Shops that run machining centres need a pull stud for their size 40 steep-taper tool holders. It screws into the small end of the holder, and the spindle's gripper pulls on it to seat the taper. Coolant passes through it to the tool. If it breaks, a turning tool leaves the spindle, so strength comes before everything but fit.

It must follow DIN 69872 form A, size 40, and fit any DIN 69871 holder of that size. It lives in coolant emulsion and swarf, and is stored for months between uses. Users fit it themselves, outside the machine, with a 19 mm open spanner or stud socket. Too much torque swells the holder's taper.

Interfaces, measured from the face that seats on the holder:

| Neighbour | Sizes |
|---|---|
| Gripper | Head 19 f7, ending at 26 mm; pull face 15° off square, its rim at 20 mm; neck 14 f7, clear from 18 to 12 mm |
| Holder | Counterbore 17 H7, at least 8 mm deep; thread M16 x 2, stud ending at 28 mm; flange 23 mm |
| Coolant tube | Through bore 7 mm |

| Target | Value |
|---|---|
| Yearly volume | 20,000 |
| Drawbar pull | Up to 12 kN |
| Proof pull | 30 kN without permanent set |
| Coolant | Up to 70 bar, no leak between stud and holder |
| Joint to holder | Stays closed at full pull and coolant pressure |
| Tightening torque | At most 60 Nm |
| Entry into gripper | Tolerates 1 mm off centre |
| Life | 5,000 spindle hours at 20 tool changes an hour |
| Factory cost | At most 5 euros |

---

**What the pull asks of a hollow stud**

The standard settles the head, the neck and the fit in the holder. What remains mine is how the load gets through a bored piece, how the joint stays shut, how the coolant stays in, and how to make it for 5 euros.

Three loads matter. The drawbar pulls at 12 kN, on and off 100,000 times in 5,000 hours. The proof pull is 30 kN. Coolant at 70 bar can also fill the counterbore behind the stud and push it out: at most 227 mm² x 7 N/mm², or 1.6 kN. The joint must therefore hold against 13.6 kN.

I make the stud in one piece, since any joint between head and thread would be one more thing to break. The ground neck is 13.975 mm with a 7 mm bore, which leaves 115 mm², or 104 N/mm² at 12 kN. The corner under the pull face is a place where a crack could start, so it gets a 1.2 mm radius. Even if the notch tripled the mean stress, the peak would be about 310 N/mm².

**Keeping the seat shut**

The flange stops against the end of the holder, and the thread preloads it there. Taking torque as 0.2 x diameter x tension, 50 Nm on M16 gives 15.6 kN, which is more than 13.6 kN. At 40 Nm I would have 12.5 kN, which is less. At 60 Nm I would be at the limit for the taper. I specify 50 Nm.

The spanner needs something to grip. A hexagon is handy to turn, but cut through the flange that seats on the holder, it costs seat area. At 18.9 mm across, it leaves only about 37 mm² of seat outside the grinding undercut, so 15.6 kN would press at over 400 N/mm². Two flats at 18.9 mm leave 85 mm² and 184 N/mm². I take two flats. They run through the 4.2 mm flange and out into the 45° cone behind it, so a cutter can pass straight through.

The cone and its fillet bring the flange down to the neck by 9 mm from the seat. The neck is ground as far as 10.3 mm, and the gripper needs it clear only to 12 mm. Beyond the ground length the turned surface stays as a step of 0.1 mm a side.

**Where to stop the coolant**

Coolant creeps back along the thread. The metal seat can't be trusted to stop it, because at the flats only about 0.15 mm of seat is left outside the undercut. An O-ring in the seating face has no room either: between the pilot and the flange's chamfer there are 2.5 mm, and a groove for a 1.8 mm cord takes 2.3 mm.

So the ring goes round the pilot. This is 16.975 mm in diameter and 6.9 mm long, which fits the 8 mm counterbore. The groove starts 2.6 mm from the seat and is 2.3 mm wide, with a ground land on either side. Its floor is 14.2 mm, so a 17 mm counterbore leaves 1.4 mm for a 1.8 mm cord: 22 % squeeze. The cord fills about 80 % of the groove, which leaves room for it to spread. A standard 14 x 1.8 ring in NBR suits emulsion and is bought in. The groove's edges are rounded 0.2 mm and the pilot's leading edge 0.5 mm.

**The shank**

Past the pilot the shank drops to 13.5 mm, so that it passes the tapped hole without touching. Just before the thread it dips into a shallow ring with a floor of about 13.3 mm. This lies below the thread's root and gives the threading tool somewhere to run out. It is also the smallest section that carries the full pull: 101 mm², or 119 N/mm² at 12 kN and 297 N/mm² at proof. If the whole outside load added to the preload, the ring would see 29 kN, still below proof. It has a 0.6 mm radius.

The full thread runs from 13.4 to 25.2 mm, so 11.8 mm engage. That is short for M16. Sheared at the holder's minor diameter, about 72 % of a 13.8 x 11.8 mm cylinder is metal, some 370 mm². At 0.6 of tensile strength this is worth 220 mm², more than twice the ring, so the ring would break before the stud's thread strips. The 45° nose is rounded into the tip, where it has narrowed to about 9 mm, and finds the hole.

At the other end, a 2 mm lead-in at 30° takes 1.15 mm a side off the head, for a holder that arrives off centre.

**Hard outside, tough inside**

The gripper's fingers slide on the pull face under load. Between its radii that face has about 62 mm² square to the pull, so 12 kN means 194 N/mm² even if the fingers covered all of it, and they don't. It needs a hard skin. A bearing steel hardened right through would give that, but would be brittle at the neck and thread, where the stud is in tension. A tempered steel without a case would be tough, but soft on the pull face.

I choose 16MnCr5, case-hardened to about 58 HRC and 0.5 to 0.8 mm deep. I expect at least 980 N/mm² in the core. The thread is masked and stays soft: at mid-height its ridges are only 1 mm thick, so a case from both flanks would meet in the middle.

**Making 20,000 for the money**

The 23 mm flange comes out of 25 mm bar. A 57 mm length weighs about 220 g and the finished stud about 70 g. A forged blank might save most of those 150 g, but at roughly 1.5 euros a kilo that is 0.22 euros a piece, and every working face would still need turning. I turn from bar.

The first chucking makes pilot, seat, groove, thread and bore together, so they run true to each other. The bore is 54 mm deep, under eight diameters, which suits a standard drill. I cut the thread in that chucking too. A rolled thread would resist fatigue better, but it needs a rolling head, which the lathe doesn't have. The second holding finishes the head end. Then the flats are milled and the edges tumbled.

After hardening, the stud is blackened all over. Head, pull face, neck, seat and pilot are ground last, in one holding between centres, with 0.1 mm a side to remove. The bore's mouths serve as the centre seats: 60° countersinks, 7.6 mm at the tip and 9 mm at the head, where the mouth also guides the coolant tube in.

The wheel has to finish pilot and seat right into their shared corner. A 0.8 mm radius undercut, sunk into both faces, lets a wheel corner of 0.5 mm run free by 0.06 mm. It costs seat area, as it reaches 18.6 mm across.

**Assembly**

The stud is washed and its bore flushed. A thin sleeve covers the thread, and the greased ring slides over it and the outer land and drops into its groove. The stud is then oiled and packed. The pack's label, which isn't in the model yet, must tell the user to oil its bright faces again before each storage. The user screws it home and torques it in a fixture.

**Check against the brief**

- Interfaces: met. Head 18.97, neck 13.975 and pilot 16.975 mm all lie within f7; the ends are at 26 and 28 mm, the pull face's rim at 20 mm, the neck is clear from 18.4 to 10.3 mm, the flange is 23 mm and the bore 7 mm.
- Drawbar pull, 12 kN: not yet shown. The run-out ring sees 119 N/mm² from the pull alone and at most 289 N/mm² of tension with preload and coolant at a torque factor of 0.20, before notch effects. Those at ring and thread root, and the twist from tightening, have to be worked out against the core's yield and fatigue strength before release.
- Proof pull, 30 kN: to be tested; I calculate 297 N/mm².
- Coolant, 70 bar: to be tested; the squeeze is 22 %.
- Joint stays closed: not yet met. By calculation 15.6 kN holds against 13.6 kN, but a quarter less preload, 11.7 kN, doesn't.
- Torque: 50 Nm is within the 60 Nm allowed, but provisional until friction and taper swelling are measured.
- Entry off centre: met, 1.15 mm.
- Life: to be tested.
- Volume: the process suits 20,000 a year in batches; capacity is to be confirmed.
- Cost: not costed. Bar stock, a standard ring and a single grinding set-up serve it, but machining, hardening and finishing must be priced against the 5 euros.

One weak spot I can't accept: if the torque factor rises from 0.20 to 0.23, the preload is no more than the full load, and a joint that opens at each tool change could tire the stud until it breaks. Before release, the friction at thread and seat, and the torque, must be controlled so that the lowest preload stays above 13.6 kN, at no more than 60 Nm and without swelling the holder's taper. Even at 60 Nm a factor of 0.28 would give only 13.4 kN. How far the factor spreads on oiled studs, new and refitted, and how much the taper swells, have to be measured before I can set the oil and the torque. The model doesn't have these controls yet.

Another weak spot I accept: the undercut is shallow in the seat, so the wheel's corner must be kept dressed. The ground faces have no black oxide and rely on their oil film against rust; emulsion washes it off, so they stay free of rust in storage only if the user follows the label and oils them again. That stays open: the buyer has yet to say whether shops can be relied on for it. If not, these faces need a rust-resistant finish that keeps them within f7.

design.py (build123d, millimetres) builds the pieces and their assembly, and ends with product, the parts list, where each made piece names the folder of its shop programs. Its other words: bodies: what moves as one, the first standing still; order: each copy with the way it comes from, and how far; stands: false if it is held, hung or bolted down; mounted: what a wall, door or bench holds; part_of: the larger machine; yearly: how many are made in a year; spec: the ratings, loads, sizes and flows of such a product.

FILE: design.py
"""Pull stud DIN 69872 form A (bored for coolant) with its O-ring, for SK40 tool holders."""
from math import radians, tan

from build123d import *


# The stud's axis is z: the seating face lies at 0, the head below it, the thread above.
# Head, 19 f7, and neck, 14 f7, for a DIN 69872 size 40 gripper
HEAD_D = 19 - 0.03
HEAD_END = -26
LEAD_LENGTH, LEAD_ANGLE = 2, 30
PULL_Z, PULL_ANGLE = -20, 15
HEAD_ROUND = 0.6
NECK_D = 14 - 0.025
NECK_FILLET = 1.2
NECK_GROUND_TO = -10.3
GRIND_STOCK = 0.1  # a side; it stays on the neck as a step beyond the ground length

# Flange, with flats for a 19 mm spanner (ISO 691)
FLANGE_D, FLANGE_WIDTH = 23, 4.2
FLANGE_CHAMFER = 0.5
CONE_FILLET = 1
ACROSS_FLATS = 19 - 0.1

# Pilot, 17 f7, for the 17 H7 counterbore of a DIN 69871 SK40 holder
PILOT_D = 17 - 0.025
PILOT_LENGTH, PILOT_ROUND = 6.9, 0.5
UNDERCUT_D, UNDERCUT_RADIUS = 16.4, 0.8  # sunk into both pilot and seat, after DIN 509 form F
UNDERCUT_SINK = 0.06  # below the ground seat; one arc, as deep as a full-radius insert reaches
WHEEL_CORNER = 0.5  # radius of the grinding wheel's corner, which runs free in the undercut
GROOVE_Z, GROOVE_WIDTH = 2.6, 2.3
GROOVE_D = 14.2  # squeezes the ring by 22 % in the holder
GROOVE_FILLET, GROOVE_LIP = 0.4, 0.2  # radii at the floor and at the edges
RING_BORE, RING_CORD = 14, 1.8  # ISO 3601; drawn free, though it sits stretched on the floor

# Shank, with an M16 x 2 - 6g right-hand thread (ISO 965), drawn at its major diameter
RELIEF_D = 13.5
RELIEF_FROM, RELIEF_TO = 8, 10.6
RELIEF_FILLET = 0.6
THREAD_D, PITCH = 16, 2  # cut, not rolled, as the lathe has no rolling head
RUN_OUT_D, RUN_OUT_Z, RUN_OUT_ANGLE = 13.2, 11, 30  # a shallow ring, below the thread's root
TIP_Z, TIP_D, TIP_ROUND = 28, 10.4, 1.5

# Coolant bore; its mouths are the centre seats on which the stud is ground
BORE_D = 7
CENTRE_ANGLE = 60
TIP_MOUTH_D = 7.6
HEAD_MOUTH_D = 9  # it also leads in the drawbar's coolant tube

# Ratings, in newtons and bar
DRAWBAR_PULL = 12000
COOLANT_BAR = 70

ROLL = 20


def rise(run, angle):
    return run * tan(radians(angle))


TURNED_NECK_D = NECK_D + 2 * GRIND_STOCK
HEAD_END_D = HEAD_D - 2 * rise(LEAD_LENGTH, LEAD_ANGLE)
NECK_Z = PULL_Z + rise((HEAD_D - NECK_D) / 2, PULL_ANGLE)
CONE_Z = -FLANGE_WIDTH - (FLANGE_D - TURNED_NECK_D) / 2
GROOVE_END = GROOVE_Z + GROOVE_WIDTH
UNDERCUT_Z = UNDERCUT_RADIUS - UNDERCUT_SINK
THREAD_FROM = RUN_OUT_Z + rise((THREAD_D - RUN_OUT_D) / 2, 90 - RUN_OUT_ANGLE)
NOSE_Z = TIP_Z - (THREAD_D - TIP_D) / 2
LENGTH = TIP_Z - HEAD_END
AXIS_HEIGHT = FLANGE_D / 2

# The outline from head to tip: (diameter, z, corner radius)
HEAD_OUTLINE = [
    (HEAD_END_D, HEAD_END, 0),
    (HEAD_D, HEAD_END + LEAD_LENGTH, 0),
    (HEAD_D, PULL_Z, HEAD_ROUND),
    (NECK_D, NECK_Z, NECK_FILLET),
    (NECK_D, NECK_GROUND_TO, 0),
    (TURNED_NECK_D, NECK_GROUND_TO + GRIND_STOCK, 0),
]
FLANGE_OUTLINE = [
    (TURNED_NECK_D, CONE_Z, CONE_FILLET),
    (FLANGE_D, -FLANGE_WIDTH, 0),
    (FLANGE_D, -FLANGE_CHAMFER, 0),
    (FLANGE_D - 2 * FLANGE_CHAMFER, 0, 0),
]
PILOT_OUTLINE = [
    (PILOT_D, 0, WHEEL_CORNER),
    (PILOT_D, GROOVE_Z, GROOVE_LIP),
    (GROOVE_D, GROOVE_Z, GROOVE_FILLET),
    (GROOVE_D, GROOVE_END, GROOVE_FILLET),
    (PILOT_D, GROOVE_END, GROOVE_LIP),
    (PILOT_D, PILOT_LENGTH, PILOT_ROUND),
]
SHANK_OUTLINE = [
    (RELIEF_D, RELIEF_FROM, RELIEF_FILLET),
    (RELIEF_D, RELIEF_TO, 0),
    (RUN_OUT_D, RUN_OUT_Z, RELIEF_FILLET),
    (THREAD_D, THREAD_FROM, 0),
    (THREAD_D, NOSE_Z, 0),
    (TIP_D, TIP_Z, TIP_ROUND),
]


def half_section(outline):
    """The face between an outline and the axis, with its corners rounded."""
    with BuildSketch() as section:
        Polygon((0, outline[0][1]), *[(d / 2, z) for d, z, _ in outline], (0, outline[-1][1]), align=None)
        for d, z, radius in outline:
            if radius:
                fillet(section.vertices().sort_by_distance((d / 2, z))[0], radius)
    return section.sketch


def make_stud():
    section = half_section(HEAD_OUTLINE + FLANGE_OUTLINE + PILOT_OUTLINE + SHANK_OUTLINE)
    with BuildPart() as stud:
        # Turned body, with its O-ring groove
        with BuildSketch(Plane.XZ):
            add(section)
        revolve(axis=Axis.Z)

        # Grinding undercut
        with Locations((0, 0, UNDERCUT_Z)):
            Torus(UNDERCUT_D / 2 + UNDERCUT_RADIUS, UNDERCUT_RADIUS, mode=Mode.SUBTRACT)

        # Spanner flats
        with BuildSketch():
            with GridLocations(0, ACROSS_FLATS + FLANGE_D, 1, 2):
                Rectangle(FLANGE_D, FLANGE_D)
        extrude(amount=CONE_Z, mode=Mode.SUBTRACT)

        # Coolant bore, with a centre seat in each mouth
        for end, mouth_d in ((Plane.XY.offset(TIP_Z), TIP_MOUTH_D), (-Plane.XY.offset(HEAD_END), HEAD_MOUTH_D)):
            with Locations(end):
                CounterSinkHole(BORE_D / 2, mouth_d / 2, LENGTH, counter_sink_angle=CENTRE_ANGLE)
    return stud.part


def make_o_ring():
    with BuildPart() as ring:
        Torus((RING_BORE + RING_CORD) / 2, RING_CORD / 2)
    return ring.part


if __name__ == "__main__":
    lying = Location((0, 0, AXIS_HEIGHT), (-ROLL, 90, 0))
    assembly = Compound(children=[
        lying * make_stud(),  # Stud-1
        lying * Location((0, 0, GROOVE_Z + GROOVE_WIDTH / 2)) * make_o_ring(),  # O-ring-1
    ])

product = {
    "name": "Pull stud DIN 69872 form A, size 40",
    "yearly": 20000,
    "part_of": "SK40 tool holder of a machining centre",
    "stands": False,
    "mounted": ["Stud-1"],  # the holder holds it by thread, pilot and seat only
    "pieces": {
        "Stud": {
            "folder": "stud", "material": "case-hardening steel 16MnCr5",
            "finish": "blackened steel",  # head, neck, seat and pilot are ground bright afterwards
            "threads": [{"male": True, "d": THREAD_D, "pitch": PITCH, "from": [0, 0, THREAD_FROM], "to": [0, 0, NOSE_Z]}],
        },
        "O-ring": {"bought": f"ORING {RING_BORE}x{RING_CORD}", "material": "rubber NBR", "finish": "black rubber"},
    },
    "bodies": {"stud": ["Stud-1", "O-ring-1"]},
    # The ring is stretched over a sleeve on the thread and drops into its groove
    "order": [{"put": ["Stud-1"]}, {"put": ["O-ring-1"], "from": [1, 0, 0], "travel": TIP_Z}],
    "spec": {
        "size": [LENGTH, None, FLANGE_D],
        "grams": 70,  # with the thread cut
        "mates": [["Stud-1", "SK40 pull stud"], ["Stud-1", "M16"]],
        # The gripper pulls all round the pull face; its resultant is given
        "loads": [{"on": "Stud-1", "newtons": DRAWBAR_PULL, "way": [-1, 0, 0], "at": [PULL_Z, 0, AXIS_HEIGHT]},
                  {"in": "Stud-1", "bar": COOLANT_BAR}],
        "flows": [{"of": "coolant", "bar": COOLANT_BAR, "bore": BORE_D,
                   "in": [HEAD_END + 1, 0, AXIS_HEIGHT], "out": [TIP_Z - 1, 0, AXIS_HEIGHT]}],
    },
}
